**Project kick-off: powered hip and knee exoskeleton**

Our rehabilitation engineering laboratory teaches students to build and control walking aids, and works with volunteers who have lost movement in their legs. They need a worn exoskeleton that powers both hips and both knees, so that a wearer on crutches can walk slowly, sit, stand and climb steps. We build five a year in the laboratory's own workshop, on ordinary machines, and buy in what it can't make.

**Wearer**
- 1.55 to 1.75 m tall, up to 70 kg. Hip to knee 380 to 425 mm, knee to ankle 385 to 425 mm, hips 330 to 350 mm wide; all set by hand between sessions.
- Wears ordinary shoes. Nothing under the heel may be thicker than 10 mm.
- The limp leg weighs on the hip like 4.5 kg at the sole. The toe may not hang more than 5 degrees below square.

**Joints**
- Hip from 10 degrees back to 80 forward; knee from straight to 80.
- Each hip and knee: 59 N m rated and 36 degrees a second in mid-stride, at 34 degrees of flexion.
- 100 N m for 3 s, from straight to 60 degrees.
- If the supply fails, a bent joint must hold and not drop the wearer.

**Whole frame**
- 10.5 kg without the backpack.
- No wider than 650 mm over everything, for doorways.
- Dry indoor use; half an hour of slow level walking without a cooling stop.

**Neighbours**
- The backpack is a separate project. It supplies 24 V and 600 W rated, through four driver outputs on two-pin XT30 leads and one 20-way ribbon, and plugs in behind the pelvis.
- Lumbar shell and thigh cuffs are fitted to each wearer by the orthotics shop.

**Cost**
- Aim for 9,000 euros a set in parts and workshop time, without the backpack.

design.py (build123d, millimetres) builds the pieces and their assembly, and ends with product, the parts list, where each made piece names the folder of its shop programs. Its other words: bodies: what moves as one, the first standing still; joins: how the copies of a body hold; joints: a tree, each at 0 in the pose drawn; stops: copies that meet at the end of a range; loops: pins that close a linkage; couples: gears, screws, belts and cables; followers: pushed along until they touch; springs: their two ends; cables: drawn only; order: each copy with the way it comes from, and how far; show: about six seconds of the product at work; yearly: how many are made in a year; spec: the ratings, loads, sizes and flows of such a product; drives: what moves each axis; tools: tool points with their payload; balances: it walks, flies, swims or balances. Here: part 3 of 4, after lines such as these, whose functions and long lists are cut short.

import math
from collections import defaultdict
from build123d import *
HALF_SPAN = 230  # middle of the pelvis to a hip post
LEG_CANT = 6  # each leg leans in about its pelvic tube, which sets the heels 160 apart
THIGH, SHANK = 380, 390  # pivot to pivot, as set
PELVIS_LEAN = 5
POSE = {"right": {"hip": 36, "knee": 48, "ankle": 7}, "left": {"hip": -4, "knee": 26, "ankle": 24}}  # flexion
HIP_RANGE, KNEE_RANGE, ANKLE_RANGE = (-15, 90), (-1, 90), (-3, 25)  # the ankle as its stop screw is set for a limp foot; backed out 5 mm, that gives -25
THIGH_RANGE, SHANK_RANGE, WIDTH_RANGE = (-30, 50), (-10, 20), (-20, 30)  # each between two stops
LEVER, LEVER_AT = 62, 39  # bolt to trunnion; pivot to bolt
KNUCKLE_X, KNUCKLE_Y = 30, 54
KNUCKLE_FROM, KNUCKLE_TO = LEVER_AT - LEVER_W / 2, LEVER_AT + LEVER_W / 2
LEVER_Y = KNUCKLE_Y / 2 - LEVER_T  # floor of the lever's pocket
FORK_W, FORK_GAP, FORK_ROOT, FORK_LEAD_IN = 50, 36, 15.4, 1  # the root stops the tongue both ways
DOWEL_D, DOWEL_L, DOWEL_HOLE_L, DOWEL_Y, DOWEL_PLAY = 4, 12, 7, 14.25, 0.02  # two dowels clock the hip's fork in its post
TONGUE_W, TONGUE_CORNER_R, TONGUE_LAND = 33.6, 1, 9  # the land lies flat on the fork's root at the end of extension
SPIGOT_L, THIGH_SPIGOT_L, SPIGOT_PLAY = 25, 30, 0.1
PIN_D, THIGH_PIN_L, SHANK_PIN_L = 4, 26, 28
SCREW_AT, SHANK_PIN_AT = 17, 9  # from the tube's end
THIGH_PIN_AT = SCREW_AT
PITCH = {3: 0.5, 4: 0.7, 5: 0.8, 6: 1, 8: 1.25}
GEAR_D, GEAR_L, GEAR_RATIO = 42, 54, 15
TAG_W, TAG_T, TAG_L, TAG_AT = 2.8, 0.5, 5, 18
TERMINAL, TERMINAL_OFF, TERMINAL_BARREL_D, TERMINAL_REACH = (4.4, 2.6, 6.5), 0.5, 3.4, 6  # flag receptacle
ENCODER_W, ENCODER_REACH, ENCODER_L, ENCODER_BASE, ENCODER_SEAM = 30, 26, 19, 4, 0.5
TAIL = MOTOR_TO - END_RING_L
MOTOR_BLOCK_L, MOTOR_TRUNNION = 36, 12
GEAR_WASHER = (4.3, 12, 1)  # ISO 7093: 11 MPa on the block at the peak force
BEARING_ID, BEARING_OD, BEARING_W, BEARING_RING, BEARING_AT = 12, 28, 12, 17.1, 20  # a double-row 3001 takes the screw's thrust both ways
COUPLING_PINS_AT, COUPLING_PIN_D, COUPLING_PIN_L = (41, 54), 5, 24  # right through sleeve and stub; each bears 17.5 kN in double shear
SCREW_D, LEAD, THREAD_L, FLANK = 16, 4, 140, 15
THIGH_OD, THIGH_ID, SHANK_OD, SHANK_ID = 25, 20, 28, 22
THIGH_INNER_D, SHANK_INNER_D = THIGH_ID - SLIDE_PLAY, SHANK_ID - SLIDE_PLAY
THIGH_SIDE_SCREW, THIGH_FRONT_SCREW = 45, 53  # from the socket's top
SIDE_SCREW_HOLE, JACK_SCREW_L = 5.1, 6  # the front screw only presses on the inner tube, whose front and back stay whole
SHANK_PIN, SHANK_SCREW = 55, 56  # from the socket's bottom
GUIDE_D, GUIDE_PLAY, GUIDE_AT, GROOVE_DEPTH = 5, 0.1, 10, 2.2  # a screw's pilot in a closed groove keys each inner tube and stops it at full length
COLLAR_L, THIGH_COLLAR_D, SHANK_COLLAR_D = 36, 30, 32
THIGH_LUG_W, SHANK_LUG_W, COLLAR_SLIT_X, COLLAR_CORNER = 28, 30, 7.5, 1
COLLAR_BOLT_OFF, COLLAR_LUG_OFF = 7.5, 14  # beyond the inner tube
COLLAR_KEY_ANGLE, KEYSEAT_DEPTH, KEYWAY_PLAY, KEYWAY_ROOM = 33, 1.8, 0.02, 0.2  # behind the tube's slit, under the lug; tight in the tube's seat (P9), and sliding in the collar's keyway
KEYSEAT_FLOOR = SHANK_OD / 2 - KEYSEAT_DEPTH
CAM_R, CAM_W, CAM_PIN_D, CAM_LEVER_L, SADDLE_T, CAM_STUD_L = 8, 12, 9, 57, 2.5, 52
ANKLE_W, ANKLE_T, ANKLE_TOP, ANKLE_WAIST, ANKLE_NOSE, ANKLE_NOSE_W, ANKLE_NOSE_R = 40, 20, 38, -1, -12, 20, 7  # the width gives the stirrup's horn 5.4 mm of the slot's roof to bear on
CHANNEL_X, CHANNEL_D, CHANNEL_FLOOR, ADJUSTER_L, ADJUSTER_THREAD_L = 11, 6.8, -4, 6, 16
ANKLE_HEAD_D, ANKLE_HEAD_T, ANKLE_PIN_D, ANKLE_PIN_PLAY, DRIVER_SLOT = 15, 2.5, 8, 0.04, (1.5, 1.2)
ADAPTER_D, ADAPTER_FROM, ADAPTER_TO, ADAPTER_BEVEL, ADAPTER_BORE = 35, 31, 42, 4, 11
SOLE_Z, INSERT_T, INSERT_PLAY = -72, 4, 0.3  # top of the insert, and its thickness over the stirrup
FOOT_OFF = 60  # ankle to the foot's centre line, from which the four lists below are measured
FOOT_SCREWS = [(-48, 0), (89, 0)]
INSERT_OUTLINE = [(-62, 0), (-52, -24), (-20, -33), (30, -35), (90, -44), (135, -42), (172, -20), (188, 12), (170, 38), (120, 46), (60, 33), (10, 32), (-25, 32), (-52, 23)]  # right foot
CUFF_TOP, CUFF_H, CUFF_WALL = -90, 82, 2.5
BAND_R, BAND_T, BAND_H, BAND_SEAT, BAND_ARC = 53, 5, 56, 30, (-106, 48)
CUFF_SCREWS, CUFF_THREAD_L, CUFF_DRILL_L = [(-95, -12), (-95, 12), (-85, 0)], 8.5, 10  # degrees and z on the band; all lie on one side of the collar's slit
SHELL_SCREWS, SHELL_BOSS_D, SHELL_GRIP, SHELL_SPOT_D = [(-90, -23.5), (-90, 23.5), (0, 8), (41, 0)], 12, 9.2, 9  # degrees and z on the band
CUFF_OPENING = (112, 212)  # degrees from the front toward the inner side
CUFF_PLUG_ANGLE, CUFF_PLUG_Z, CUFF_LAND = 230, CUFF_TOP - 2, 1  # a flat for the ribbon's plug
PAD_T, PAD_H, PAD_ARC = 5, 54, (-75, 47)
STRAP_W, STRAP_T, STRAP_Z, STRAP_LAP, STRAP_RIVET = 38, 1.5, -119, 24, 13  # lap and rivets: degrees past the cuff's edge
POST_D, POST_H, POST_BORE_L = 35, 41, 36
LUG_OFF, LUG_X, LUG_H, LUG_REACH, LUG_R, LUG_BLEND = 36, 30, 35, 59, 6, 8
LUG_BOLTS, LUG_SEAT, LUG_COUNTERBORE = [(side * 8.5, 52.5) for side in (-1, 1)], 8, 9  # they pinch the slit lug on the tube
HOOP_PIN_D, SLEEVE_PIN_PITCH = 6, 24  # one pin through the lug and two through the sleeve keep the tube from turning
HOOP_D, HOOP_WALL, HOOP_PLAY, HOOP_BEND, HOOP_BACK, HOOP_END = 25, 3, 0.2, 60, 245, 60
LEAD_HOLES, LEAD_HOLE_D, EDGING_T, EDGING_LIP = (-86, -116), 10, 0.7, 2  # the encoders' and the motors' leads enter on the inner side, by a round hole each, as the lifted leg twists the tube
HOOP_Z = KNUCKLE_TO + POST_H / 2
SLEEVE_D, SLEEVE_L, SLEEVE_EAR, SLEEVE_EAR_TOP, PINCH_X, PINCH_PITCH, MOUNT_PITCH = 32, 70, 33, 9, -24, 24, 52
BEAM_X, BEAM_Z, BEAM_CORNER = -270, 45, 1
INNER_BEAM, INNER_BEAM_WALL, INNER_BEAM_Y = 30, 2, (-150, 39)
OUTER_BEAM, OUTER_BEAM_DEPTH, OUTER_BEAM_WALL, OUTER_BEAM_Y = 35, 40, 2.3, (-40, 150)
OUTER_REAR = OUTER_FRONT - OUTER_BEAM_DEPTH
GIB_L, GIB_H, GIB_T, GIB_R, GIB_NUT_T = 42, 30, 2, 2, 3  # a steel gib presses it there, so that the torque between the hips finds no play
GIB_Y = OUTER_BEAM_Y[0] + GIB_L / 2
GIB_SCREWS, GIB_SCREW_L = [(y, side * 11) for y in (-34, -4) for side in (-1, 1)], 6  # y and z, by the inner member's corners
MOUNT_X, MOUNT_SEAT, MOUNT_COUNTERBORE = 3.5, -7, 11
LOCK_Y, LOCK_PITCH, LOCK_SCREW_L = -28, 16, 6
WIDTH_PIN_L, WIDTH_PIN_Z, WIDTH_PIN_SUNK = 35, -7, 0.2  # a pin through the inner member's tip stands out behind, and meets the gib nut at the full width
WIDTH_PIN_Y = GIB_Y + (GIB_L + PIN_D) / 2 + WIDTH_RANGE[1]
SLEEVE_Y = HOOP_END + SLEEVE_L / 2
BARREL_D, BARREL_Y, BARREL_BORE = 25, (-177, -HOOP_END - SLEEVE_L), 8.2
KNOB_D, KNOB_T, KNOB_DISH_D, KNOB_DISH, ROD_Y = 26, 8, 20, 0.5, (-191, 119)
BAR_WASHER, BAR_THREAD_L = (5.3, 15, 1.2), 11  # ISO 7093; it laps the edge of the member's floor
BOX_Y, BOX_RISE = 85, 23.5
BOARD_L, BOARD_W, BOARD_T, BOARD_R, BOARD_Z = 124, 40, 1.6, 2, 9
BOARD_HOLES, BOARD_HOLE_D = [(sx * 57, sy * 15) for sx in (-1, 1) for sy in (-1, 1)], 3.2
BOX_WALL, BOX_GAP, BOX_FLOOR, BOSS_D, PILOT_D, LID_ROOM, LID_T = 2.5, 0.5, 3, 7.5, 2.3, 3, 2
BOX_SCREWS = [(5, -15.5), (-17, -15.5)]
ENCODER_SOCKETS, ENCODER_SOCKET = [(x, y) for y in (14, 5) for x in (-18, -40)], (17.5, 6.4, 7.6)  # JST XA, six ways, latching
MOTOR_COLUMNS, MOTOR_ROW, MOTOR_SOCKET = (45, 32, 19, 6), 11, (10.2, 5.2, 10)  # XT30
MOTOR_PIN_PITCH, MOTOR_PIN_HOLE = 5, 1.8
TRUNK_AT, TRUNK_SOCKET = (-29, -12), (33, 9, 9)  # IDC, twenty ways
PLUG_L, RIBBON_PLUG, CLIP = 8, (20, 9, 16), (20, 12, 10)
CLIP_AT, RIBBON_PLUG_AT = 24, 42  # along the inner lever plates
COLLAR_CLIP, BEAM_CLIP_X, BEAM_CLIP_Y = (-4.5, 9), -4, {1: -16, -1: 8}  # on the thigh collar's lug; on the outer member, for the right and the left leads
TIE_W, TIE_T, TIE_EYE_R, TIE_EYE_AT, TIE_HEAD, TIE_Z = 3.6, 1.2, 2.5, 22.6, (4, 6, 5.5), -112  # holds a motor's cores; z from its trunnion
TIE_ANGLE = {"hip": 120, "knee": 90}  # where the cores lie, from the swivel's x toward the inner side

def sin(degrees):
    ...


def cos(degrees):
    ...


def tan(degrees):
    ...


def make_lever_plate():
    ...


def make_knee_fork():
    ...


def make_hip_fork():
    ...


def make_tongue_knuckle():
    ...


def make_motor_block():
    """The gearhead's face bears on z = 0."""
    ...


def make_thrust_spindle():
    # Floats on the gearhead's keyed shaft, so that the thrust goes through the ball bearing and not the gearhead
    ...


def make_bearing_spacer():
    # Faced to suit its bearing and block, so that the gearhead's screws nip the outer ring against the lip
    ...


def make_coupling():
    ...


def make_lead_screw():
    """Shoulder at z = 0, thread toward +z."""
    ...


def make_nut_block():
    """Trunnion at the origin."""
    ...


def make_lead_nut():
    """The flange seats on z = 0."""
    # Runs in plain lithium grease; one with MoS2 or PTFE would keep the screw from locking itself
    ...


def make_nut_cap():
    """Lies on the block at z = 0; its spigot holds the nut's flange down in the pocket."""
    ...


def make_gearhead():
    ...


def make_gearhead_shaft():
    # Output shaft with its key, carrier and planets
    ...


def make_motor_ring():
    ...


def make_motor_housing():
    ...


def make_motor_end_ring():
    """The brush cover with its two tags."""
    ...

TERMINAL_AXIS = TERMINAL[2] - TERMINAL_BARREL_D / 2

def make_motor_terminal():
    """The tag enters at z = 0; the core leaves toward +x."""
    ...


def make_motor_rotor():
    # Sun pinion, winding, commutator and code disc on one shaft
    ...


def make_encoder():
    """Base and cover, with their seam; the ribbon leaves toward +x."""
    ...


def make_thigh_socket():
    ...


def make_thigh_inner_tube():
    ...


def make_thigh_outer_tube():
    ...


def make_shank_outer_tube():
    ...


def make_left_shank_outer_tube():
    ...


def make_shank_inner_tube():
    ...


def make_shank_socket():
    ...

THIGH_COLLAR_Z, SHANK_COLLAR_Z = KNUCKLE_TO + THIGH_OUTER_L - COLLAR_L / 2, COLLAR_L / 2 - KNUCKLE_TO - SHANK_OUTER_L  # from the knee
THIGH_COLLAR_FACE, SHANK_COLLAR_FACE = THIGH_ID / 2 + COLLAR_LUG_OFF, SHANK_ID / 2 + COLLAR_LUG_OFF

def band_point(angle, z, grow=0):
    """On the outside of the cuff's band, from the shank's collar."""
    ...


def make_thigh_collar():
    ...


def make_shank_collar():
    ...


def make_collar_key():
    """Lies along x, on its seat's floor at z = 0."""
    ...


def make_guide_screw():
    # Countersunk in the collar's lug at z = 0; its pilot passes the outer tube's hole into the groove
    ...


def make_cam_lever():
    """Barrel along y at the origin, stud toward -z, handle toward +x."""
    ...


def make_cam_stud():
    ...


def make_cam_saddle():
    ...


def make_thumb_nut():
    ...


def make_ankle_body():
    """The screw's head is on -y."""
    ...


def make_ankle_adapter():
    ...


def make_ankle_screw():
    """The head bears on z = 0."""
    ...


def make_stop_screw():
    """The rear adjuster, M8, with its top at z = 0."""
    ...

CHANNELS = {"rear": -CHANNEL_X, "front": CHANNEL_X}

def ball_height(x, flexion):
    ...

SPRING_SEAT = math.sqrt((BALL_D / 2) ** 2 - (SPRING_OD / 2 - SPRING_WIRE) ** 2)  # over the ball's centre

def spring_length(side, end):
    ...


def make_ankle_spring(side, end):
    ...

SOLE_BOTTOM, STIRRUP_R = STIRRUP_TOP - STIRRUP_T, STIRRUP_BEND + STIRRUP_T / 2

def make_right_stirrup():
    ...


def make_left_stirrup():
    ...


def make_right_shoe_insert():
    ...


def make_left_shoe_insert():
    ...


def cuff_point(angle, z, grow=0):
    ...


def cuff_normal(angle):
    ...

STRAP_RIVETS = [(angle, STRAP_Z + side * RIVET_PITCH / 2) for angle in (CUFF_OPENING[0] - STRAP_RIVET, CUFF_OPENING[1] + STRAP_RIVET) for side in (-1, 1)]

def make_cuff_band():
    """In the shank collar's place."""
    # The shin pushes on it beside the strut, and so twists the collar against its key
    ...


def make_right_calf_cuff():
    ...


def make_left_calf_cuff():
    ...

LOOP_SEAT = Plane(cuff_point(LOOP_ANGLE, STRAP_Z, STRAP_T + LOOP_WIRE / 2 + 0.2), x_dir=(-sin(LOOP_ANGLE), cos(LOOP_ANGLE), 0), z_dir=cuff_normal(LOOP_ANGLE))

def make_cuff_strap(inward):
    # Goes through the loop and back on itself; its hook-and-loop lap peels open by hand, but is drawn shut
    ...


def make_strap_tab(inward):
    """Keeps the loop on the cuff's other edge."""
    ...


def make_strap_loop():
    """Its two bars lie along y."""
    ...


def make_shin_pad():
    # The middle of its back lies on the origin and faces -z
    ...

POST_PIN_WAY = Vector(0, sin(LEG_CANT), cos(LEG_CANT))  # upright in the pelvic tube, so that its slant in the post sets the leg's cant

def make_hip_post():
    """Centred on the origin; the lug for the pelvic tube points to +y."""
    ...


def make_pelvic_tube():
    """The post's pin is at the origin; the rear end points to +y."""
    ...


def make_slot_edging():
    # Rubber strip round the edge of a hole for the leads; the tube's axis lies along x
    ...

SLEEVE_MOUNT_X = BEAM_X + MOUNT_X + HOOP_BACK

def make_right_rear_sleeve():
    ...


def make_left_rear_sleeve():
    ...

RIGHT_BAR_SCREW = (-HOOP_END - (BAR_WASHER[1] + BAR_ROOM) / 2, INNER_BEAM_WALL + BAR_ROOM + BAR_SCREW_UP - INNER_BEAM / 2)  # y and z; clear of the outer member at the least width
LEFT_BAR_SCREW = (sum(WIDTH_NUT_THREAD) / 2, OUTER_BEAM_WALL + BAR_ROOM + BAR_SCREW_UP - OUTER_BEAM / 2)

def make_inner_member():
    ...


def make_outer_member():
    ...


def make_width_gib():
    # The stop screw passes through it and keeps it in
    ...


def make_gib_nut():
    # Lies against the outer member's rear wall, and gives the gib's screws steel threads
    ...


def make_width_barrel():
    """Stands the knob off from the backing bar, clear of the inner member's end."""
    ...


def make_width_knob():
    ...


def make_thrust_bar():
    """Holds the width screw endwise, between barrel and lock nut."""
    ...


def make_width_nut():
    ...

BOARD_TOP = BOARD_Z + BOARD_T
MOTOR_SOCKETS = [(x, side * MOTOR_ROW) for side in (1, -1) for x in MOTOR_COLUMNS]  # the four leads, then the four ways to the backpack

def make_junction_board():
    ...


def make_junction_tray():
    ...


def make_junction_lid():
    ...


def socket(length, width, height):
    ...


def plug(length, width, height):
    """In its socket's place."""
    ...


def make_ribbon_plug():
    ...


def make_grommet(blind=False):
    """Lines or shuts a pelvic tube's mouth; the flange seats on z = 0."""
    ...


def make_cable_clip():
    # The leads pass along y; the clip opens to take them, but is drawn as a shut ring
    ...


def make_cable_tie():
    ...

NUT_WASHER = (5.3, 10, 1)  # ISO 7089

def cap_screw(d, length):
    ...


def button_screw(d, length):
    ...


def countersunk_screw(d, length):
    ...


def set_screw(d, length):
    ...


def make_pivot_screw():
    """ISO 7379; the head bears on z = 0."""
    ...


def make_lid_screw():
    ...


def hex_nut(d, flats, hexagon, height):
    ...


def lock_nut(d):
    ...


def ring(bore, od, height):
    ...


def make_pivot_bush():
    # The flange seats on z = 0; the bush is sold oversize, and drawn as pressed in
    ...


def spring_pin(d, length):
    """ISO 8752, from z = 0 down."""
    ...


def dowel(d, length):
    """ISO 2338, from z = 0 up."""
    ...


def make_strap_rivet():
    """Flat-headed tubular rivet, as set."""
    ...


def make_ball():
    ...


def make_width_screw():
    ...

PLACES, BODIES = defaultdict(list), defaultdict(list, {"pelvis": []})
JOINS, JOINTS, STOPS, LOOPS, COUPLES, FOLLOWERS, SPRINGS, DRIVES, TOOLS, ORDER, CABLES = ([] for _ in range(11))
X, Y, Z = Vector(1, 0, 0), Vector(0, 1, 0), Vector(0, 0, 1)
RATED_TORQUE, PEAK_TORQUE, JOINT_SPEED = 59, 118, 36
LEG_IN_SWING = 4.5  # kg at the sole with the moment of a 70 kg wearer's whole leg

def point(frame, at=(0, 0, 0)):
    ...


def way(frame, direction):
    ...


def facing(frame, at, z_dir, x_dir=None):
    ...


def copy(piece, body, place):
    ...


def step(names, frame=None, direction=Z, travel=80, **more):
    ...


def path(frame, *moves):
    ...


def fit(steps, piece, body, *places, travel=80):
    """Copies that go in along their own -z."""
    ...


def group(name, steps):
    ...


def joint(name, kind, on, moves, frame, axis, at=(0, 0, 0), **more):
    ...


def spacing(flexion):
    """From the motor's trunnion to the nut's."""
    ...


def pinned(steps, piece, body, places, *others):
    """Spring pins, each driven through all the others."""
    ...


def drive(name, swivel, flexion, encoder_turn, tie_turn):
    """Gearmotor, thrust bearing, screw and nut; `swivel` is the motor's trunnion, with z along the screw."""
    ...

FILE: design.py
def powered_joint(name, fork, flexion, limits, fork_body, tongue_body, inward, encoder_turn, heads_out):
    """`fork` has the pivot at its origin, the fork's spigot toward +z and the drive toward -x."""
    tongue = fork * Rot(0, -flexion, 0) * Rot(180, 0, 0)
    swivel = fork * Pos(-LEVER, 0, LEVER_AT) * Rot(0, 180 - flexion / 2, 0)
    actuator, carriage, unit = drive(name, swivel, flexion, encoder_turn, inward * TIE_ANGLE[name.split()[-1]])
    links = ((fork, fork_body, 1), (tongue, tongue_body, -1))

    tongue_copy, fork_copy = copy("Tongue knuckle", tongue_body, tongue), copy("Hip fork" if "hip" in name else "Knee fork", fork_body, fork)
    steps = [step(tongue_copy)]
    for side in (-1, 1):
        JOINS.append([fit(steps, "Pivot bush", tongue_body, facing(tongue, (0, side * TONGUE_W / 2, 0), side * Y), travel=15), tongue_copy, "press"])
    steps.append(step(fork_copy, fork, Z, 60))
    out = -inward if heads_out[2] else inward
    fit(steps, "Pivot screw", fork_body, facing(fork, (0, out * FORK_W / 2, 0), out * Y))
    fit(steps, "Pivot washer", fork_body, facing(fork, (0, -out * FORK_W / 2, 0), -out * Y), travel=20)
    fit(steps, "Lock nut M6", fork_body, facing(fork, (0, -out * (FORK_W / 2 + 1.6), 0), -out * Y), travel=20)
    if "hip" in name:
        for side in (-1, 1):
            JOINS.append([fit(steps, "Fork dowel", fork_body, fork * Pos(0, side * DOWEL_Y, KNUCKLE_TO - DOWEL_L / 2), travel=35), fork_copy, "press"])
    hinge, steps = group(f"{name} hinge", steps), []
    plates = {side: [copy("Lever plate", body, facing(frame, (0, side * flip * LEVER_Y, LEVER_AT), side * flip * Y, X)) for frame, body, flip in links] for side in (inward, -inward)}
    steps += [step(plates[inward], fork, inward * Y, 20), step(actuator, fork, -inward * Y, 80), step(plates[-inward], fork, -inward * Y, 20)]
    for (frame, body, flip), head_out, bolt in zip(links, heads_out, ("Bright lever bolt", "Lever bolt")):
        out = flip * (-inward if head_out else inward)
        fit(steps, bolt, body, facing(frame, (0, out * KNUCKLE_Y / 2, LEVER_AT), out * Y))  # 15 N m: 9 to 12.5 kN, on a class 04 nut that is proved to 13.9
        fit(steps, "Lock nut M8", body, facing(frame, (0, -out * KNUCKLE_Y / 2, LEVER_AT), -out * Y), travel=20)
    for (frame, body, flip), plate in zip(links, plates[inward]):
        piece, at = ("Ribbon plug", RIBBON_PLUG_AT) if "pelvis" in body else ("Cable clip", CLIP_AT)
        JOINS.append([fit(steps, piece, body, facing(frame, (-at, flip * inward * KNUCKLE_Y / 2, LEVER_AT), flip * inward * Y, X), travel=15), plate, "glue"])

    upper, lower, axis = (fork_body, tongue_body, -Y) if "hip" in name else (tongue_body, fork_body, Y)
    joint(name, "hinge", upper, lower, fork, axis, range=[limit - flexion for limit in limits])
    STOPS.append({"joint": name, "at": limits[0] - flexion, "between": [tongue_copy, fork_copy]})
    joint(f"{name} swivel", "hinge", fork_body, f"{name} motor", swivel, Y)
    joint(f"{name} stroke", "slide", f"{name} motor", f"{name} nut", carriage, Z, range=[round(spacing(limit) - spacing(flexion), 2) for limit in limits])
    joint(f"{name} screw", "hinge", f"{name} motor", f"{name} screw", swivel, -Z)
    joint(f"{name} rotor", "hinge", f"{name} motor", f"{name} rotor", swivel, -Z)
    LOOPS.append({"between": [f"{name} nut", tongue_body], "at": point(carriage), "axis": way(carriage, Y)})
    # The rotor turns the screw, and the screw's stroke works the joint; the couples are written from the joint back
    COUPLES.append({"follows": f"{name} screw", "drive": f"{name} stroke", "ratio": 360 / LEAD, "between": [unit["screw"], unit["nut"]]})
    COUPLES.append({"follows": f"{name} rotor", "drive": f"{name} screw", "ratio": GEAR_RATIO, "between": [unit["rotor"], unit["output"]], "unit": True})
    DRIVES.append({"joint": name, "by": [unit["case"], unit["output"]], "rated": RATED_TORQUE, "peak": PEAK_TORQUE, "speed": JOINT_SPEED, "brake": False})
    return hinge, steps, swivel, fork_copy, tongue_copy


def strut_pin(steps, piece, body, frame, z, *tubes):
    pinned(steps, piece, body, [facing(frame, (0, (SHANK_PIN_L if "Shank" in piece else THIGH_PIN_L) / 2, z), Y, X)], *tubes)


def quick_release(steps, body, frame, inner, lug_w, inward, cam_way, handle):
    """Cam lever and thumb nut through the lug of the collar at `frame`."""
    y = inward * (inner / 2 + COLLAR_BOLT_OFF)
    cam = facing(frame, (cam_way * (lug_w / 2 + SADDLE_T + CAM_R), y, 0), cam_way * X, handle)
    steps.append(step([copy(piece, body, cam) for piece in ("Cam lever", "Cam stud", "Cam saddle")], cam, Z, 60))
    fit(steps, "Thumb nut", body, facing(frame, (-cam_way * lug_w / 2, y, 0), -cam_way * X), travel=25)


def ankle_joint(side, frame, sole, flexion, inward):
    """`frame` is the pivot, on the shank, and `sole` the same on the level foot."""
    body, foot, turn = f"{side} lower shank", f"{side} foot", Rot(0, 0, 90 - 90 * inward)
    stirrup, insert = copy(f"{side.title()} stirrup", foot, frame * Rot(0, -flexion, 0)), copy(f"{side.title()} shoe insert", foot, sole)
    steps = [step(stirrup), step(insert, path=path(sole, (Z, 8), (inward * Y, 80)))]
    fit(steps, "Insert screw", foot, *[sole * Pos(x, inward * (FOOT_OFF + y), SOLE_Z) for x, y in FOOT_SCREWS], travel=20)
    housing = fit(steps, "Ankle body", body, frame * turn, travel=30)
    fit(steps, "Ankle screw", body, facing(frame * turn, (0, ANKLE_HEAD_T - ANKLE_T / 2, 0), -Y, (0.25, 0, 1)), travel=25)
    for end, x in CHANNELS.items():
        seat, top = frame * Pos(x, 0, ball_height(x, flexion)), SPRING_SEAT + spring_length(side, end)
        follower, lift = f"{side} {end} ball", sorted(round(ball_height(x, stop) - ball_height(x, flexion), 2) for stop in ANKLE_RANGE)
        ball = fit(steps, "Ball", follower, seat, travel=50)
        spring = fit(steps, f"{side.title()} {end} spring", follower, seat * Pos(0, 0, SPRING_SEAT), travel=50)  # rides on its ball
        adjuster = fit(steps, "Stop screw" if end == "rear" else "Adjuster", body, seat * Pos(0, 0, top + ADJUSTER_L), travel=40)
        if end == "rear":
            STOPS.append({"joint": follower, "at": lift[1], "between": [ball, adjuster]})
            STOPS.append({"joint": f"{side} ankle", "at": ANKLE_RANGE[0] - flexion, "between": [stirrup, ball]})
        joint(follower, "slide", body, follower, seat, Z, range=lift)
        FOLLOWERS.append({"joint": follower, "between": [ball, stirrup], "toward": -1})
        SPRINGS.append({"copy": spring, "from": [follower, point(seat, (0, 0, SPRING_SEAT))], "to": [body, point(seat, (0, 0, top))]})
    fit(steps, "Ankle adapter", body, frame, travel=20)
    fit(steps, "Screw M6x16", body, frame * Pos(0, 0, ADAPTER_TO), travel=50)
    socket_copy = fit(steps, "Shank socket", body, frame * Pos(0, 0, ADAPTER_TO), travel=35)
    fit(steps, "Screw M5x25", body, facing(frame, (SHANK_OD / 2, 0, ADAPTER_TO + SCREW_AT), X), travel=30)
    inner = fit(steps, "Shank inner tube", body, frame * Pos(0, 0, ADAPTER_TO + SPIGOT_L) * turn, travel=60)
    strut_pin(steps, "Shank spring pin", body, frame, ADAPTER_TO + SHANK_PIN, inner, socket_copy)
    fit(steps, "Dark jack screw", body, facing(frame, (SHANK_INNER_D / 2 + JACK_SCREW_L, 0, ADAPTER_TO + SHANK_SCREW), X), travel=35)  # 1 N m: it only takes out the rattle

    # The springs only centre the empty shoe; in swing a limp foot hangs on the stop screw, and in stance the ground holds it, as its load
    joint(f"{side} ankle", "hinge", body, foot, frame, -Y, range=[limit - flexion for limit in ANKLE_RANGE], holds_by="load", lifted=True)
    STOPS.append({"joint": f"{side} ankle", "at": ANKLE_RANGE[1] - flexion, "between": [stirrup, housing]})
    TOOLS.append({"on": insert, "at": point(sole, (0, inward * FOOT_OFF, SOLE_Z)), "payload_kg": LEG_IN_SWING})
    return group(f"{side} ankle and lower shank", steps), inner


def calf_band(side, shank, at_collar, inward, steps):
    body = f"{side} shank"
    handed = lambda v: Vector(v.X, inward * v.Y, v.Z)
    on_band = lambda angle, z, grow, out: facing(shank * Pos(0, 0, SHANK_COLLAR_Z), handed(band_point(angle, z, grow)), handed(Vector(cos(angle), sin(angle), 0)) * out, handed(Vector(-sin(angle), cos(angle), 0)))
    cuff, strap, tab = (copy(f"{side.title()} {piece}", body, shank) for piece in ("calf cuff", "cuff strap", "strap tab"))
    band = copy("Cuff band", body, at_collar)
    shell = [step(cuff), step(band, shank, Z, CUFF_H)]
    for angle, z in SHELL_SCREWS:
        fit(shell, "Shell screw", body, on_band(angle, z, SHELL_GRIP, 1), travel=20)
    steps.append(step(group(f"{side} cuff", shell), shank, inward * Y, 30))
    for angle, z in CUFF_SCREWS:
        fit(steps, "Cuff screw", body, on_band(angle, z, -BAND_T, -1), travel=20)
    pad = fit(steps, "Shin pad", body, on_band(sum(PAD_ARC) / 2, 0, -BAND_T, -1), travel=20)
    loop = copy("Strap loop", body, facing(shank, handed(LOOP_SEAT.origin), handed(LOOP_SEAT.z_dir), handed(LOOP_SEAT.x_dir)))
    steps.append(step([strap, loop, tab], shank, handed(cuff_normal(sum(CUFF_OPENING) / 2)), 50))
    for angle, z in STRAP_RIVETS:
        rivet = fit(steps, "Strap rivet", body, facing(shank, handed(cuff_point(angle, z, STRAP_T)), handed(cuff_normal(angle))), travel=15)
        JOINS.append([rivet, cuff, "stake"])
    land = cuff_point(CUFF_PLUG_ANGLE, CUFF_PLUG_Z - 4, CUFF_LAND) + 4 * Z
    plug_copy = fit(steps, "Ribbon plug", body, facing(shank, handed(land), handed(Vector(cos(CUFF_PLUG_ANGLE), sin(CUFF_PLUG_ANGLE), 0)), handed(Vector(-sin(CUFF_PLUG_ANGLE), cos(CUFF_PLUG_ANGLE), 0))), travel=8)
    JOINS.extend([[pad, band, "glue"], [plug_copy, cuff, "glue"]])
    return cuff


def leg_frames(side, inward, pelvis_frame):
    hip = pelvis_frame * Pos(0, inward * (LUG_OFF - HALF_SPAN), HOOP_Z) * Rot(inward * LEG_CANT, 0, 0) * Pos(0, -inward * LUG_OFF, -HOOP_Z)
    thigh = hip * Rot(0, -POSE[side]["hip"], 0)
    knee = thigh * Pos(0, 0, -THIGH)
    shank = knee * Rot(0, POSE[side]["knee"], 0)
    ankle = shank * Pos(0, 0, -SHANK)
    return dict(hip=hip, thigh=thigh, knee=knee, shank=shank, ankle=ankle, sole=ankle * Rot(0, -POSE[side]["ankle"], 0) * Rot(-inward * LEG_CANT, 0, 0))


def leg(side, inward, pelvis_body, steps):
    pose, turn, down = POSE[side], Rot(0, 0, 90 - 90 * inward), Rot(0, 180, 0)
    upper, lower, shank_body = f"{side} thigh", f"{side} lower thigh", f"{side} shank"
    hip, thigh, knee, shank, ankle, sole = leg_frames(side, inward, PELVIS).values()
    hip_joint, hip_drive, hip_swivel, _, hip_tongue = powered_joint(f"{side} hip", hip, pose["hip"], HIP_RANGE, pelvis_body, upper, inward, 0, (False, True, False))
    length_joints = len(JOINTS)
    knee_joint, knee_drive, knee_swivel, knee_fork, knee_tongue = powered_joint(f"{side} knee", shank * down, pose["knee"], KNEE_RANGE, shank_body, lower, inward, 90 * inward, (False, True, True))
    knee_joints = JOINTS[length_joints:]
    del JOINTS[length_joints:]

    top = [step(hip_joint)]
    socket_copy = fit(top, "Thigh socket", upper, thigh * Pos(0, 0, -KNUCKLE_TO) * down, travel=35)
    strut_pin(top, "Spring pin", upper, thigh, -KNUCKLE_TO - THIGH_PIN_AT, hip_tongue, socket_copy)
    fit(top, "Screw M5x10", upper, facing(thigh, (-THIGH_OD / 2, 0, -KNUCKLE_TO - SCREW_AT), -X), travel=30)
    thigh_inner = fit(top, "Thigh inner tube", upper, thigh * Pos(0, 0, -KNUCKLE_TO - THIGH_SPIGOT_L) * turn * down, travel=40)
    fit(top, "Screw M5x25", upper, facing(thigh, (0, -inward * THIGH_OD / 2, -KNUCKLE_TO - THIGH_SIDE_SCREW), -inward * Y), travel=35)
    fit(top, "Jack screw", upper, facing(thigh, (THIGH_INNER_D / 2 + JACK_SCREW_L, 0, -KNUCKLE_TO - THIGH_FRONT_SCREW), X), travel=35)  # 1 N m: it only takes out the rattle
    hip_group = group(f"{side} upper thigh", top)

    middle = [step(knee_joint)]
    thigh_outer = fit(middle, "Thigh outer tube", lower, knee * Pos(0, 0, KNUCKLE_TO) * turn, travel=35)
    strut_pin(middle, "Spring pin", lower, knee, KNUCKLE_TO + THIGH_PIN_AT, knee_tongue, thigh_outer)
    for end in (-1, 1):
        fit(middle, "Screw M5x10", lower, facing(knee, (end * THIGH_OD / 2, 0, KNUCKLE_TO + SCREW_AT), end * X), travel=25)
    thigh_clamp = knee * Pos(0, 0, THIGH_COLLAR_Z)
    thigh_collar = fit(middle, "Thigh collar", lower, thigh_clamp * turn, travel=45)
    quick_release(middle, lower, thigh_clamp, THIGH_ID, THIGH_LUG_W, inward, 1, -inward * Y)
    clip = fit(middle, "Cable clip", lower, facing(thigh_clamp * turn, (COLLAR_CLIP[0], THIGH_COLLAR_FACE, COLLAR_CLIP[1]), Y, X), travel=15)
    shank_outer = fit(middle, "Shank outer tube" if inward > 0 else "Left shank outer tube", shank_body, shank * Pos(0, 0, -KNUCKLE_TO) * turn * down, travel=35)
    strut_pin(middle, "Shank spring pin", shank_body, shank, -KNUCKLE_TO - SHANK_PIN_AT, knee_fork, shank_outer)
    fit(middle, "Screw M6x20", shank_body, facing(shank, (-SHANK_OD / 2, 0, -KNUCKLE_TO - SCREW_AT), -X), travel=25)
    shank_clamp = shank * Pos(0, 0, SHANK_COLLAR_Z)
    at_collar = shank_clamp * Rot(90 - 90 * inward, 0, 0)
    key = fit(middle, "Collar key", shank_body, facing(at_collar * Rot(0, 0, COLLAR_KEY_ANGLE), (0, KEYSEAT_FLOOR, 0), Y, Z), travel=10)
    shank_collar = copy("Shank collar", shank_body, at_collar)
    middle.append(step(shank_collar, shank, -Z, 45))
    JOINS.extend([[thigh_collar, thigh_outer, "clamp"], [shank_collar, shank_outer, "clamp"], [key, shank_outer, "press"], [clip, thigh_collar, "glue"]])  # the clip by its own tape
    quick_release(middle, shank_body, shank_clamp, SHANK_ID, SHANK_LUG_W, inward, -1, Z)
    knee_group = group(f"{side} knee", middle)

    joint(f"{side} thigh length", "slide", upper, lower, knee, -Z, range=list(THIGH_RANGE), lifted=True, holds_by=[thigh_outer, thigh_inner])
    JOINTS.extend(knee_joints)
    shank_length = len(JOINTS)
    foot_group, shank_inner = ankle_joint(side, ankle, sole, pose["ankle"], inward)
    joint(f"{side} shank length", "slide", shank_body, f"{side} lower shank", shank, -Z, range=list(SHANK_RANGE), lifted=True, holds_by=[shank_outer, shank_inner])
    JOINTS.insert(shank_length, JOINTS.pop())
    STOPS.append({"joint": f"{side} thigh length", "at": THIGH_RANGE[0], "between": [thigh_outer, socket_copy]})
    STOPS.append({"joint": f"{side} shank length", "at": SHANK_RANGE[0], "between": [shank_inner, knee_fork]})

    steps.append(step(hip_group, hip, -Z, 30))
    for end, piece in ((-1, "Screw M6x16"), (1, "Bright screw M6x16")):
        fit(steps, piece, pelvis_body, facing(hip, (end * POST_D / 2, 0, KNUCKLE_TO + SCREW_AT), end * X), travel=25)
    for name, limits, sliding, along_link, body, clamp, face, inner_copy in (("thigh", THIGH_RANGE, knee_group, thigh, lower, thigh_clamp * turn, THIGH_COLLAR_FACE, thigh_inner),
                                                                             ("shank", SHANK_RANGE, foot_group, shank, shank_body, shank_clamp * turn * down, SHANK_COLLAR_FACE, shank_inner)):
        steps.append(step(sliding, along_link, -Z, 130))
        guide = fit(steps, "Guide screw", body, facing(clamp, (0, face, -GUIDE_AT), Y), travel=25)  # with the cam open
        STOPS.append({"joint": f"{side} {name} length", "at": limits[1], "between": [inner_copy, guide]})
    calf_band(side, shank, at_collar, inward, steps)
    steps += [*knee_drive, *hip_drive]
    return dict(hip=hip, thigh=thigh, knee=knee, shank=shank, hip_swivel=hip_swivel, knee_swivel=knee_swivel)


def hoop_half(side, inward, body, steps):
    """Rear sleeve, pelvic tube and hip post."""
    frame = PELVIS * Pos(-HOOP_BACK, -inward * SLEEVE_Y, HOOP_Z)
    sleeve = copy(f"{side.title()} rear sleeve", body, frame * Rot(90, 0, 0))
    steps.append(step(sleeve, PELVIS, Z, 30))
    fit(steps, "Mount screw", body, *[frame * Pos(SLEEVE_MOUNT_X, end * MOUNT_PITCH / 2, MOUNT_SEAT) for end in (-1, 1)], travel=40)
    tube_frame = PELVIS * Pos(0, inward * (LUG_OFF - HALF_SPAN), HOOP_Z) * Rot(90 - 90 * inward, 0, 0)
    hoop, edgings = copy("Pelvic tube", body, tube_frame), [copy("Slot edging", body, tube_frame * Pos(x, 0, 0)) for x in LEAD_HOLES]
    steps += [step(hoop, PELVIS, -inward * Y, 80), step(edgings, tube_frame, Y, 15)]
    pinned(steps, "Sleeve pin", body, [frame * Pos(0, end * SLEEVE_PIN_PITCH / 2, SLEEVE_D / 2) for end in (-1, 1)], sleeve, hoop)
    fit(steps, "Pinch screw", body, *[frame * Pos(PINCH_X, end * PINCH_PITCH / 2, SLEEVE_EAR_TOP) for end in (-1, 1)], travel=30)
    JOINS.extend([[sleeve, hoop, "clamp"], *[[edging, hoop, "press"] for edging in edgings]])
    post = leg_frames(side, inward, PELVIS)["hip"] * Pos(0, 0, HOOP_Z) * Rot(0, 0, 90 - 90 * inward)
    post_copy = copy("Hip post", body, post)
    steps.append(step(post_copy, PELVIS, X, 40))
    pinned(steps, "Post pin", body, [facing(post * Pos(0, LUG_OFF, 0), POST_PIN_WAY * LUG_H / 2, POST_PIN_WAY, X)], post_copy, hoop)
    fit(steps, "Hoop bolt", body, *[post * Pos(x, y, LUG_SEAT) for x, y in LUG_BOLTS], travel=35)
    JOINS.append([post_copy, hoop, "clamp"])
    for piece, end in (("Blind grommet", facing(post, (inward * LUG_X / 2, LUG_OFF, 0), inward * X)), ("Grommet", facing(frame, (0, inward * SLEEVE_L / 2, 0), inward * Y))):
        JOINS.append([fit(steps, piece, body, end, travel=12), hoop, "press"])

def bar_screw(steps, body, back, at):
    # Draws a backing bar against its member's back, with 5 N m and thread lock; the sleeve's screws are tightened after it
    seat = facing(BEAM, (back, *at), -X)
    fit(steps, "Bar washer", body, seat, travel=20)
    fit(steps, "Bar screw with thread lock", body, seat * Pos(0, 0, BAR_WASHER[2]), travel=20)


def junction_box(steps):
    body, top = "left pelvis", BOX * Pos(0, 0, BOARD_TOP)
    board = copy("Junction board", body, BOX * Pos(0, 0, BOARD_Z))
    soldered = [step(board)]
    sockets = {}
    for piece, places in (("Encoder socket", ENCODER_SOCKETS), ("Motor socket", MOTOR_SOCKETS), ("Trunk socket", [TRUNK_AT])):
        sockets[piece] = [copy(piece, body, top * Pos(x, y, 0)) for x, y in places]
        soldered.append(step(sockets[piece], top, Z, 15))
        JOINS.extend([name, board, "solder"] for name in sockets[piece])
    fit(steps, "Junction tray", body, BOX, travel=20)
    fit(steps, "Box screw", body, *[BOX * Pos(x, y, BOX_FLOOR) for x, y in BOX_SCREWS], travel=30)
    steps.append(step(group("junction board", soldered), top, Z, 20))
    fit(steps, "Junction lid", body, top, travel=20)
    fit(steps, "Lid screw", body, *[top * Pos(x, y, LID_ROOM + LID_T) for x, y in BOARD_HOLES], travel=20)
    for kind, places in (("Encoder", ENCODER_SOCKETS), ("Motor", MOTOR_SOCKETS[:4])):
        plugs = fit(steps, f"{kind} plug", body, *[top * Pos(x, y, 0) for x, y in places], travel=20)
        JOINS.extend([name, seat, "press"] for name, seat in zip(plugs, sockets[f"{kind} socket"]))  # the plugs pull out by hand


def pelvis():
    right, left = "pelvis", "left pelvis"
    screw = copy("Width screw", "width knob", facing(BEAM, (0, ROD_Y[0], 0), -Y))
    steps = [step(screw)]
    fit(steps, "Lock nut M8", "width knob", facing(BEAM, (0, 0.1 - HOOP_END, 0), Y), travel=190)
    steps += [step(copy(piece, right, BEAM), BEAM, -Y, 140) for piece in ("Thrust bar", "Width barrel")]
    fit(steps, "Width knob", "width knob", facing(BEAM, (0, BARREL_Y[0] - 0.1, 0), -Y), travel=20)
    fit(steps, "Knob nut", "width knob", facing(BEAM, (0, BARREL_Y[0] - 0.1 - KNOB_T + KNOB_DISH, 0), -Y), travel=15)
    spindle = group("width screw", steps)

    inner, outer, nut = copy("Inner member", right, BEAM), copy("Outer member", left, BEAM), copy("Width nut", left, BEAM)
    far = [step(outer), step(nut, BEAM, Y, 100)]
    bar_screw(far, left, OUTER_REAR, LEFT_BAR_SCREW)
    hoop_half("left", -1, left, far)
    junction_box(far)
    for y in BEAM_CLIP_Y.values():
        JOINS.append([fit(far, "Cable clip", left, facing(BEAM, (BEAM_CLIP_X, y, OUTER_BEAM / 2), Z, Y), travel=15), outer, "glue"])
    steps = [step(inner)]
    pinned(steps, "Width stop pin", right, [facing(BEAM, (INNER_BEAM / 2 - WIDTH_PIN_SUNK, WIDTH_PIN_Y, WIDTH_PIN_Z), X, Y)], inner)
    steps.append(step(spindle, BEAM, -Y, 290))
    hoop_half("right", 1, right, steps)
    steps.append(step(group("left half of the hoop", far), BEAM, Y, 180))
    gib_back = -INNER_BEAM / 2 - GIB_T
    for piece, x in (("Gib nut", OUTER_REAR + OUTER_BEAM_WALL), ("Width gib", gib_back)):
        steps.append(step(copy(piece, left, facing(BEAM, (x, 0, 0), X, Y)), path=path(BEAM, (-Y, GIB_L + 2), (-X, 40))))
    fit(steps, "Nut washer", left, facing(BEAM, (OUTER_REAR, GIB_Y, 0), -X), travel=15)
    fit(steps, "Width stop screw", left, facing(BEAM, (OUTER_REAR - NUT_WASHER[2], GIB_Y, 0), -X), travel=15)  # its tip ends in the gib
    fit(steps, "Gib screw", left, *[facing(BEAM, (gib_back - GIB_SCREW_L, y, z), -X) for y, z in GIB_SCREWS], travel=15)  # 1.5 N m, once the width is set
    bar_screw(steps, right, -INNER_BEAM / 2, RIGHT_BAR_SCREW)  # from now on the gib comes out only at the full width
    stand_off = LOCK_SCREW_L + INNER_BEAM / 2
    fit(steps, "Width lock screw", left, *[facing(BEAM, (stand_off, LOCK_Y, end * LOCK_PITCH / 2), X) for end in (-1, 1)], travel=15)  # they only drag while the gib is slack

    joint("width knob", "hinge", right, "width knob", BEAM, -Y)  # turned with the gib slack and the legs laid down, before it is put on
    joint("width", "slide", right, left, BEAM, Y, range=list(WIDTH_RANGE), holds_by=[nut, screw])
    COUPLES.append({"follows": "width", "drive": "width knob", "ratio": PITCH[8] / 360, "between": [nut, screw]})
    STOPS.append({"joint": "width", "at": WIDTH_RANGE[0], "between": [outer, "Right rear sleeve-1"]})
    STOPS.append({"joint": "width", "at": WIDTH_RANGE[1], "between": ["Gib nut-1", "Width stop pin-1"]})
    return steps


STANCE = leg_frames("left", -1, Rot(0, -PELVIS_LEAN, 0))["sole"]
HIP_HEIGHT = -min((STANCE * Pos(x, -FOOT_OFF - y, SOLE_BOTTOM)).position.Z for x, y in INSERT_OUTLINE)
PELVIS = Pos(0, 0, HIP_HEIGHT) * Rot(0, -PELVIS_LEAN, 0)
BEAM = PELVIS * Pos(BEAM_X, 0, BEAM_Z)
BOX = facing(BEAM, (OUTER_REAR, BOX_Y, BOX_RISE), -X, -Y)
MAIN_STEPS = pelvis()
LEGS = {"right": leg("right", 1, "pelvis", MAIN_STEPS), "left": leg("left", -1, "left pelvis", MAIN_STEPS)}


# ======== Harness ========
CORE_D, ENCODER_LEAD_D, RIBBON_PITCH, RIBBON_WAYS = 2.4, 4, 1.27, 10  # 1.5 mm2; 3 twisted pairs; AWG 28
SPARE_R, SPARE_FROM, SPARE_TO = 12, 112, 135  # the service loop, which the thigh draws on as it is set longer
LEAD_BOW = 58  # inward of the hip post, where the leads turn into the pelvic tube
RIBBON_EXIT = TAIL - ENCODER_L / 2 - MOTOR_TRUNNION


def along(body, frame, inward, *points):
    """Points (x, inward, z) of a frame, each with a second triple if it has a direction of its own."""
    flip = lambda v: (v[0], inward * v[1], v[2])
    return [(body, Vector(point(frame, flip(p))), Vector(way(frame, flip(p[3:]))) if p[3:] else None) for p in points]


def headed(route):
    """Gives a direction to each point that has none."""
    places = [at for _, at, _ in route]
    legs = [Vector(), *[(b - a).normalized() for a, b in zip(places, places[1:])], Vector()]
    return [(body, at, direction or (before + after).normalized()) for (body, at, direction), before, after in zip(route, legs, legs[1:])]


def cable(d, finish, route):
    CABLES.append({"d": d, "finish": finish, "through": [[body, [round(v, 2) for v in at], [round(v, 3) for v in direction]] for body, at, direction in headed(route)]})


def motor_pair(tails, route):
    """Two cores from the motor's tags, then side by side to the two pins of their plug."""
    route, side = headed(route), Vector(way(PELVIS, Z)) * CORE_D / 2
    sides = [Y * MOTOR_PIN_PITCH / 2]
    for (_, _, before), (_, _, after) in reversed(list(zip(route, route[1:]))):
        side -= (before + after) * side.dot(before) / (1 + before.dot(after))
        sides.insert(0, side)
    for sign, tail in zip((-1, 1), sorted(tails, key=lambda tail: tail[-1][1].dot(sides[0]))):
        cable(CORE_D, "black rubber", tail + [(body, at + side * sign, direction) for (body, at, direction), side in zip(route, sides)])


def ribbon(route):
    """Ten cores side by side; each point's direction is the ribbon's width."""
    for core in range(RIBBON_WAYS):
        cable(RIBBON_PITCH, "#b9b6ba plastic", [(body, at + width * RIBBON_PITCH * (core - (RIBBON_WAYS - 1) / 2), None) for body, at, width in route])


def through_hoop(inward, motor, number):
    # In by the pelvic tube's holes, either side of the sleeve's pins, through a clip and round the junction box to a plug; the right ones bow, to follow the width
    knee = number % 2
    lane, rise, slope, wall_x = (5.5, 2.5, 68, LEAD_HOLES[1]) if motor else (-5.3, 2.1, 75, LEAD_HOLES[0])
    rise, apart, wall_y = (-rise if knee else rise), (-CORE_D if knee else CORE_D) / 2, LUG_OFF + (HOOP_D - HOOP_WALL) / 2
    body, frame = ("pelvis" if inward > 0 else "left pelvis"), PELVIS * Pos(0, -inward * HALF_SPAN, HOOP_Z + rise)
    radius, bend_x, bend_y = HOOP_BEND - lane, HOOP_BEND - HOOP_BACK, LUG_OFF + HOOP_BEND
    aside = up = 0
    if motor:  # the two pairs close up to a square in their hole
        aside, up = (0, apart - rise) if inward > 0 else (-apart, -rise)
    outside, inside = [(wall_x + (y - wall_y) / tan(slope / 2), y + aside, up, -1, 0, 0) for y in (LEAD_BOW, LUG_OFF + lane)]
    route = along(body, frame, inward, outside, (wall_x - aside * sin(slope), wall_y + aside * cos(slope), up, -cos(slope), -sin(slope), 0), inside, (wall_x - 40, inside[1], 0, -1, 0, 0),
                  *[(bend_x - radius * sin(a), bend_y - radius * cos(a), 0, -cos(a), sin(a), 0) for a in (0, 45, 90)], (lane - HOOP_BACK, HALF_SPAN - HOOP_END + 2, 0, 0, 1, 0))
    socket_at, height, bend = (MOTOR_SOCKETS[number], MOTOR_SOCKET[2], 10 + 4 * number) if motor else (ENCODER_SOCKETS[number], ENCODER_SOCKET[2], 14 + 5 * knee)
    x, y, z = BEAM_X + OUTER_REAR - BOARD_TOP - height - PLUG_L, BOX_Y - socket_at[0], BEAM_Z + BOX_RISE + socket_at[1]
    level = z + 2 if inward < 0 and not motor else z  # over the motors' plugs
    clip_x, clip_y, clip_z = BEAM_X + BEAM_CLIP_X, BEAM_CLIP_Y[inward] - inward * (-2 - 3 * knee if motor else 6 - 4 * knee), BEAM_Z + (OUTER_BEAM + CLIP[2]) / 2
    over = [(clip_x + side * (CLIP[1] / 2 + 1), clip_y, clip_z, -1, 0, 0) for side in (1, -1)] + [(x - bend, clip_y + 16, level, 0, 1, 0)]
    if inward > 0:
        over = [(lane - HOOP_BACK, clip_y - 16, HOOP_Z + 32 - 5 * knee, 0, 1, 0), (lane - HOOP_BACK - 2, clip_y, clip_z + 16, 0, 0, -1), *over]
    return route + along("left pelvis", PELVIS, 1, *over, (x - bend, y - bend, level, 0, 1, 0), (x, y, z, 1, 0, 0))


def harness(side, inward, first_socket):
    frames, hub = LEGS[side], "pelvis" if inward > 0 else "left pelvis"
    hip = lambda *p: along(hub, frames["hip"], inward, *p)
    hoop = lambda *p: along(hub, PELVIS * Pos(0, -inward * HALF_SPAN, 0), inward, *p)
    thigh = lambda *p: along(f"{side} thigh", frames["thigh"], inward, *p)
    knee = lambda *p: along(f"{side} lower thigh", frames["knee"], inward, *p)
    shank = lambda *p: along(f"{side} shank", frames["shank"], inward, *p)
    hip_motor = lambda *p: along(f"{side} hip motor", frames["hip_swivel"], inward, *p)
    knee_motor = lambda *p: along(f"{side} knee motor", frames["knee_swivel"], inward, *p)
    clip_y, barrel = KNUCKLE_Y / 2 + CLIP[2] / 2, TAIL - TERMINAL_OFF - TERMINAL_AXIS - MOTOR_TRUNNION

    def up_the_leg(lane, y):
        # From the shank's clip to the hip, crossing both joints by their axes so that bending doesn't pull
        x, r, up, down = CLIP_AT + lane, SPARE_R, (0, 0, 1), (0, 0, -1)
        spare = knee((r, y, SPARE_FROM, *up), (r, y, SPARE_TO, *up), (0, y + 1, SPARE_TO + r, -1, 0, 0), (-r, y + 2, SPARE_TO, *down), (-r, y + 3, SPARE_FROM, *down), (0, y + 4, SPARE_FROM - r, 1, 0, 0),
                     (r, y + 4, SPARE_FROM, *up), (r - 4, y + 6, SPARE_TO + 2 * r))
        return (shank((x, clip_y, -LEVER_AT - 6, *up), (x, clip_y, 6 - LEVER_AT, *up), (lane + 5, 43, 0)) + knee((x, clip_y, LEVER_AT - 6, *up), (x, clip_y, LEVER_AT + 6, *up)) + spare
                + knee(*[(lane + inward * COLLAR_CLIP[0], THIGH_COLLAR_FACE + CLIP[2] / 2, THIGH_COLLAR_Z + end * COLLAR_L / 2, *up) for end in (-1, 1)])
                + thigh((lane - 6, 28, -90), (lane - CLIP_AT, clip_y, -LEVER_AT - 6, *up), (lane - CLIP_AT, clip_y, 6 - LEVER_AT, *up)) + hip((lane - 7, 43, 0)))

    # Encoder ribbons
    ribbon(hip_motor((ENCODER_REACH, 0, RIBBON_EXIT, 0, 1, 0), (44, 0, -149, 0, 1, 0.6), (66, -2, -146, 0, 0.3, 1), (78, -13, -146, 0, 0, 1), (66, -24, -149, 0, 0, 1), (42, -27, -149, 0, 0.7, 1), (14, -30, -138, 0.3, 1, 0.7),
                     (-10, -29, -120, 0.7, 1, 0.5), (-25, -15, -98, 0.3, -0.1, 1), (-26, 6, -82, 0.2, -0.6, 1), (-15, 20, -64, -0.8, -0.5, 0.6), (0, 22.3, -45, -1, 0, 0.2))
           + hip((-66, 25.5, 61, 1, 0, 0), (-67, 29.2, 53, 1, 0, 0), (-80, 34, 22, 1, 0.8, 0), (-74, 38, 2, 0, 1, 0), (-52, 36, 6, -1, 0.8, 0), (-RIBBON_PLUG_AT, 31.5, LEVER_AT - RIBBON_PLUG[2] / 2, -1, 0, 0)))
    plug_top = cuff_point(CUFF_PLUG_ANGLE, CUFF_PLUG_Z + RIBBON_PLUG[2] / 2, CUFF_LAND + RIBBON_PLUG[1] / 2)
    plug_width = (sin(CUFF_PLUG_ANGLE), -cos(CUFF_PLUG_ANGLE), 0)
    start = knee_motor((0, ENCODER_REACH, RIBBON_EXIT, 1, 0, 0))
    if inward > 0:
        ribbon(start + knee_motor((0, 35, -147, 1, 0, 0), (-4, 34, -128, 1, 0, 0.2), (-16, 29, -92, 1, 0.4, 0.5))
               + shank((46, 27, -109, 0.2, 1, 0.4), (12, 20.5, -100, 0, 0.7, 0.7), (-8, 21, -101, 0, 0.6, 0.8), (-27, 28.3, -105, 0, 0.15, 1), (-76, 34, -117, 0, 0.7, 0.7), (-121, 36, -110, 0.2, 0.6, 0.7), (-153, 38, -91, 0.4, 0.8, 0.3),
                       (-162, 42, -67, 0.3, 1, 0), (-147, 46, -45, 0.2, 1, -0.2), (-122, 50, -37, 0, 1, -0.3), (-87, 47, -48, -0.3, 0.9, -0.4), (-60, 43, -66, -0.6, 0.8, -0.2), (*plug_top, *plug_width)))
    else:
        ribbon(start + knee_motor((4, 36, -158, 1, 0, 0.5), (18, 36, -166, 0.2, -0.7, 0.7), (31, 28, -154, -0.6, -0.8, 0.2), (30, 12, -133, -0.6, -0.6, -0.4), (23, -12, -109, -0.3, -0.6, -0.7), (2, -25, -84, -0.8, 0, -0.6), (-24, -14, -62, -0.4, 0.6, -0.7))
               + shank((24, 18, -96, 0, 1, 0), (0, 22, -84, 0, 1, 0), (-24, 33, -64, 0, 1, 0), (-45, 39, -63, -0.4, 0.9, 0), (*plug_top, *plug_width)))

    # Motor cores and round encoder leads
    at_hip, at_knee = first_socket, first_socket + 1
    tied = {name: [(TIE_EYE_AT * cos(angle), TIE_EYE_AT * sin(angle), TIE_Z + end * TIE_W, 0, 0, 1) for end in (-1, 1)] for name, angle in TIE_ANGLE.items()}
    tails = [hip_motor((-TERMINAL_REACH, -TAG_AT, barrel, -1, 0, 0), (-TAG_AT - 1, 0, barrel, 0, 1, 0), (-16.5, 14.5, barrel + 6, 0.3, 0.7, 0.8)),
             hip_motor((-TERMINAL_REACH, TAG_AT, barrel, -1, 0.2, 0), (-13, 19.5, barrel + 9, 0, 0.1, 1))]
    motor_pair(tails, hip_motor(*tied["hip"], (-9, 30, -88)) + hoop((-58, 53, 95), (-76, 59, 85, -1, 0.1, -0.4)) + through_hoop(inward, True, at_hip))
    cable(ENCODER_LEAD_D, "dark grey rubber", hip((-RIBBON_PLUG_AT, 32, LEVER_AT + RIBBON_PLUG[2] / 2, 0, 0.5, 1), (-45, 49, 66)) + through_hoop(inward, False, at_hip))
    tails = [knee_motor((end * TAG_AT, TERMINAL_REACH, barrel, 0, 1, 0), (end * 16, 17, barrel + 8, -0.3 * end, 0.3, 1)) for end in (-1, 1)]
    motor_pair(tails, knee_motor(*tied["knee"], (0, 23.5, -60, 0, 0, 1), (-2, 26, -36), (-9, 31, -19)) + shank((39, 32, -54, -1, 0, 0))
               + up_the_leg(3, 23) + hip((-17, 52, 36), (-40, 58, 62)) + hoop((-72, 62, 69, -1, -0.1, 0.2)) + through_hoop(inward, True, at_knee))
    lead_start = plug_top + Vector(plug_width) * -8
    cable(ENCODER_LEAD_D, "dark grey rubber", shank((*lead_start, 0, 0, 1), (-24, 40, -64), (4, 36, -62)) + up_the_leg(-3, 15) + hip((-22, 48, 34), (-40, 53, 58)) + through_hoop(inward, False, at_knee))


harness("right", 1, 2)
harness("left", -1, 0)


def copies(piece, shape):
    return [place * shape for place in PLACES[piece]]


def made(folder, material, finish, **more):
    return {"folder": folder, "material": material, "finish": finish, **more}


def bought(name, finish=None, material=None, grams=None, **more):
    return {"bought": name, **{key: value for key, value in (("finish", finish), ("material", material), ("grams", grams)) if value}, **more}


def thread(male, d, start, end):
    return {"male": male, "d": d, "pitch": PITCH[d], "from": list(start), "to": list(end)}


def pose(**flexion):
    """Joint values for flexions given as (right, left)."""
    return {f"{side} {name}": angle - POSE[side][name] for name, angles in flexion.items() for side, angle in zip(POSE, angles)}


if __name__ == "__main__":
    assembly = Compound(children=[
        *copies("Hip fork", make_hip_fork()),  # Hip fork
        *copies("Knee fork", make_knee_fork()),  # Knee fork
        *copies("Tongue knuckle", make_tongue_knuckle()),  # Tongue knuckle
        *copies("Lever plate", make_lever_plate()),  # Lever plate
        *copies("Motor block", make_motor_block()),  # Motor block
        *copies("Thrust spindle", make_thrust_spindle()),  # Thrust spindle
        *copies("Bearing spacer", make_bearing_spacer()),  # Bearing spacer
        *copies("Coupling", make_coupling()),  # Coupling
        *copies("Lead screw", make_lead_screw()),  # Lead screw
        *copies("Nut block", make_nut_block()),  # Nut block
        *copies("Lead nut", make_lead_nut()),  # Lead nut
        *copies("Nut cap", make_nut_cap()),  # Nut cap
        *copies("Thigh socket", make_thigh_socket()),  # Thigh socket
        *copies("Thigh inner tube", make_thigh_inner_tube()),  # Thigh inner tube
        *copies("Thigh outer tube", make_thigh_outer_tube()),  # Thigh outer tube
        *copies("Shank outer tube", make_shank_outer_tube()),  # Shank outer tube
        *copies("Left shank outer tube", make_left_shank_outer_tube()),  # Left shank outer tube
        *copies("Shank inner tube", make_shank_inner_tube()),  # Shank inner tube
        *copies("Shank socket", make_shank_socket()),  # Shank socket
        *copies("Thigh collar", make_thigh_collar()),  # Thigh collar
        *copies("Shank collar", make_shank_collar()),  # Shank collar
        *copies("Guide screw", make_guide_screw()),  # Guide screw
        *copies("Ankle body", make_ankle_body()),  # Ankle body
        *copies("Ankle adapter", make_ankle_adapter()),  # Ankle adapter
        *copies("Ankle screw", make_ankle_screw()),  # Ankle screw
        *copies("Stop screw", make_stop_screw()),  # Stop screw
        *copies("Right rear spring", make_ankle_spring("right", "rear")),  # Right rear spring
        *copies("Right front spring", make_ankle_spring("right", "front")),  # Right front spring
        *copies("Left rear spring", make_ankle_spring("left", "rear")),  # Left rear spring
        *copies("Left front spring", make_ankle_spring("left", "front")),  # Left front spring
        *copies("Right stirrup", make_right_stirrup()),  # Right stirrup
        *copies("Left stirrup", make_left_stirrup()),  # Left stirrup
        *copies("Right shoe insert", make_right_shoe_insert()),  # Right shoe insert
        *copies("Left shoe insert", make_left_shoe_insert()),  # Left shoe insert
        *copies("Right calf cuff", make_right_calf_cuff()),  # Right calf cuff
        *copies("Left calf cuff", make_left_calf_cuff()),  # Left calf cuff
        *copies("Cuff band", make_cuff_band()),  # Cuff band
        *copies("Shin pad", make_shin_pad()),  # Shin pad
        *copies("Hip post", make_hip_post()),  # Hip post
        *copies("Pelvic tube", make_pelvic_tube()),  # Pelvic tube
        *copies("Right rear sleeve", make_right_rear_sleeve()),  # Right rear sleeve
        *copies("Left rear sleeve", make_left_rear_sleeve()),  # Left rear sleeve
        *copies("Inner member", make_inner_member()),  # Inner member
        *copies("Outer member", make_outer_member()),  # Outer member
        *copies("Width gib", make_width_gib()),  # Width gib
        *copies("Gib nut", make_gib_nut()),  # Gib nut
        *copies("Width barrel", make_width_barrel()),  # Width barrel
        *copies("Width knob", make_width_knob()),  # Width knob
        *copies("Thrust bar", make_thrust_bar()),  # Thrust bar
        *copies("Width nut", make_width_nut()),  # Width nut
        *copies("Junction board", make_junction_board()),  # Junction board
        *copies("Junction tray", make_junction_tray()),  # Junction tray
        *copies("Junction lid", make_junction_lid()),  # Junction lid
        *copies("Gearhead", make_gearhead()),  # Gearhead
        *copies("Gearhead shaft", make_gearhead_shaft()),  # Gearhead shaft
        *copies("Motor ring", make_motor_ring()),  # Motor ring
        *copies("Motor housing", make_motor_housing()),  # Motor housing
        *copies("Motor end ring", make_motor_end_ring()),  # Motor end ring
        *copies("Motor rotor", make_motor_rotor()),  # Motor rotor
        *copies("Encoder", make_encoder()),  # Encoder
        *copies("Bearing inner ring", ring(BEARING_ID, BEARING_RING, BEARING_W)),  # Bearing inner ring
        *copies("Bearing outer ring", ring(BEARING_RING + 0.04, BEARING_OD, BEARING_W)),  # Bearing outer ring
        *copies("Motor terminal", make_motor_terminal()),  # Motor terminal
        *copies("Pivot screw", make_pivot_screw()),  # Pivot screw
        *copies("Pivot bush", make_pivot_bush()),  # Pivot bush
        *copies("Pivot washer", ring(6.4, 18, 1.6)),  # Pivot washer
        *copies("Spring pin", spring_pin(PIN_D, THIGH_PIN_L)),  # Spring pin
        *copies("Shank spring pin", spring_pin(PIN_D, SHANK_PIN_L)),  # Shank spring pin
        *copies("Coupling pin", spring_pin(COUPLING_PIN_D, COUPLING_PIN_L)),  # Coupling pin
        *copies("Post pin", spring_pin(HOOP_PIN_D, LUG_H)),  # Post pin
        *copies("Sleeve pin", spring_pin(HOOP_PIN_D, SLEEVE_D)),  # Sleeve pin
        *copies("Width stop pin", spring_pin(PIN_D, WIDTH_PIN_L)),  # Width stop pin
        *copies("Fork dowel", dowel(DOWEL_D, DOWEL_L)),  # Fork dowel
        *copies("Collar key", make_collar_key()),  # Collar key
        *copies("Lever bolt", cap_screw(8, 65)),  # Lever bolt
        *copies("Bright lever bolt", cap_screw(8, 65)),  # Bright lever bolt
        *copies("Gearhead screw", cap_screw(4, 45)),  # Gearhead screw
        *copies("Gearhead washer", ring(*GEAR_WASHER)),  # Gearhead washer
        *copies("Nut bolt", button_screw(5, 50)),  # Nut bolt
        *copies("Hip nut bolt", cap_screw(5, 55)),  # Hip nut bolt
        *copies("Screw M5x10", cap_screw(5, 10)),  # Screw M5x10
        *copies("Screw M5x25", cap_screw(5, 25)),  # Screw M5x25
        *copies("Jack screw", cap_screw(5, JACK_SCREW_L)),  # Jack screw
        *copies("Dark jack screw", cap_screw(5, JACK_SCREW_L)),  # Dark jack screw
        *copies("Screw M6x16", cap_screw(6, 16)),  # Screw M6x16
        *copies("Bright screw M6x16", cap_screw(6, 16)),  # Bright screw M6x16
        *copies("Screw M6x20", cap_screw(6, 20)),  # Screw M6x20
        *copies("Pinch screw", cap_screw(6, 20)),  # Pinch screw
        *copies("Hoop bolt", cap_screw(5, 20)),  # Hoop bolt
        *copies("Mount screw", cap_screw(6, 20)),  # Mount screw
        *copies("Bar screw with thread lock", button_screw(5, 12)),  # Bar screw with thread lock
        *copies("Bar washer", ring(*BAR_WASHER)),  # Bar washer
        *copies("Width lock screw", button_screw(5, LOCK_SCREW_L)),  # Width lock screw
        *copies("Width stop screw", button_screw(5, 8)),  # Width stop screw
        *copies("Gib screw", set_screw(5, GIB_SCREW_L)),  # Gib screw
        *copies("Box screw", button_screw(4, 12)),  # Box screw
        *copies("Cuff screw", countersunk_screw(5, 12)),  # Cuff screw
        *copies("Shell screw", button_screw(4, 14)),  # Shell screw
        *copies("Insert screw", countersunk_screw(4, 8)),  # Insert screw
        *copies("Adjuster", set_screw(8, 6)),  # Adjuster
        *copies("Lid screw", make_lid_screw()),  # Lid screw
        *copies("Lock nut M5", lock_nut(5)),  # Lock nut M5
        *copies("Lock nut M6", lock_nut(6)),  # Lock nut M6
        *copies("Lock nut M8", lock_nut(8)),  # Lock nut M8
        *copies("Knob nut", hex_nut(8, 13, 4, 4)),  # Knob nut
        *copies("Nut washer", ring(*NUT_WASHER)),  # Nut washer
        *copies("Ball", make_ball()),  # Ball
        *copies("Width screw", make_width_screw()),  # Width screw

        *copies("Cam lever", make_cam_lever()),  # Cam lever
        *copies("Cam stud", make_cam_stud()),  # Cam stud
        *copies("Cam saddle", make_cam_saddle()),  # Cam saddle
        *copies("Thumb nut", make_thumb_nut()),  # Thumb nut
        *copies("Right cuff strap", make_cuff_strap(1)),  # Right cuff strap
        *copies("Right strap tab", make_strap_tab(1)),  # Right strap tab
        *copies("Left cuff strap", make_cuff_strap(-1)),  # Left cuff strap
        *copies("Left strap tab", make_strap_tab(-1)),  # Left strap tab
        *copies("Strap loop", make_strap_loop()),  # Strap loop
        *copies("Strap rivet", make_strap_rivet()),  # Strap rivet
        *copies("Cable clip", make_cable_clip()),  # Cable clip
        *copies("Cable tie", make_cable_tie()),  # Cable tie
        *copies("Grommet", make_grommet()),  # Grommet
        *copies("Blind grommet", make_grommet(blind=True)),  # Blind grommet
        *copies("Slot edging", make_slot_edging()),  # Slot edging
        *copies("Ribbon plug", make_ribbon_plug()),  # Ribbon plug
        *copies("Encoder socket", socket(*ENCODER_SOCKET)),  # Encoder socket
        *copies("Encoder plug", plug(*ENCODER_SOCKET)),  # Encoder plug
        *copies("Motor socket", socket(*MOTOR_SOCKET)),  # Motor socket
        *copies("Motor plug", plug(*MOTOR_SOCKET)),  # Motor plug
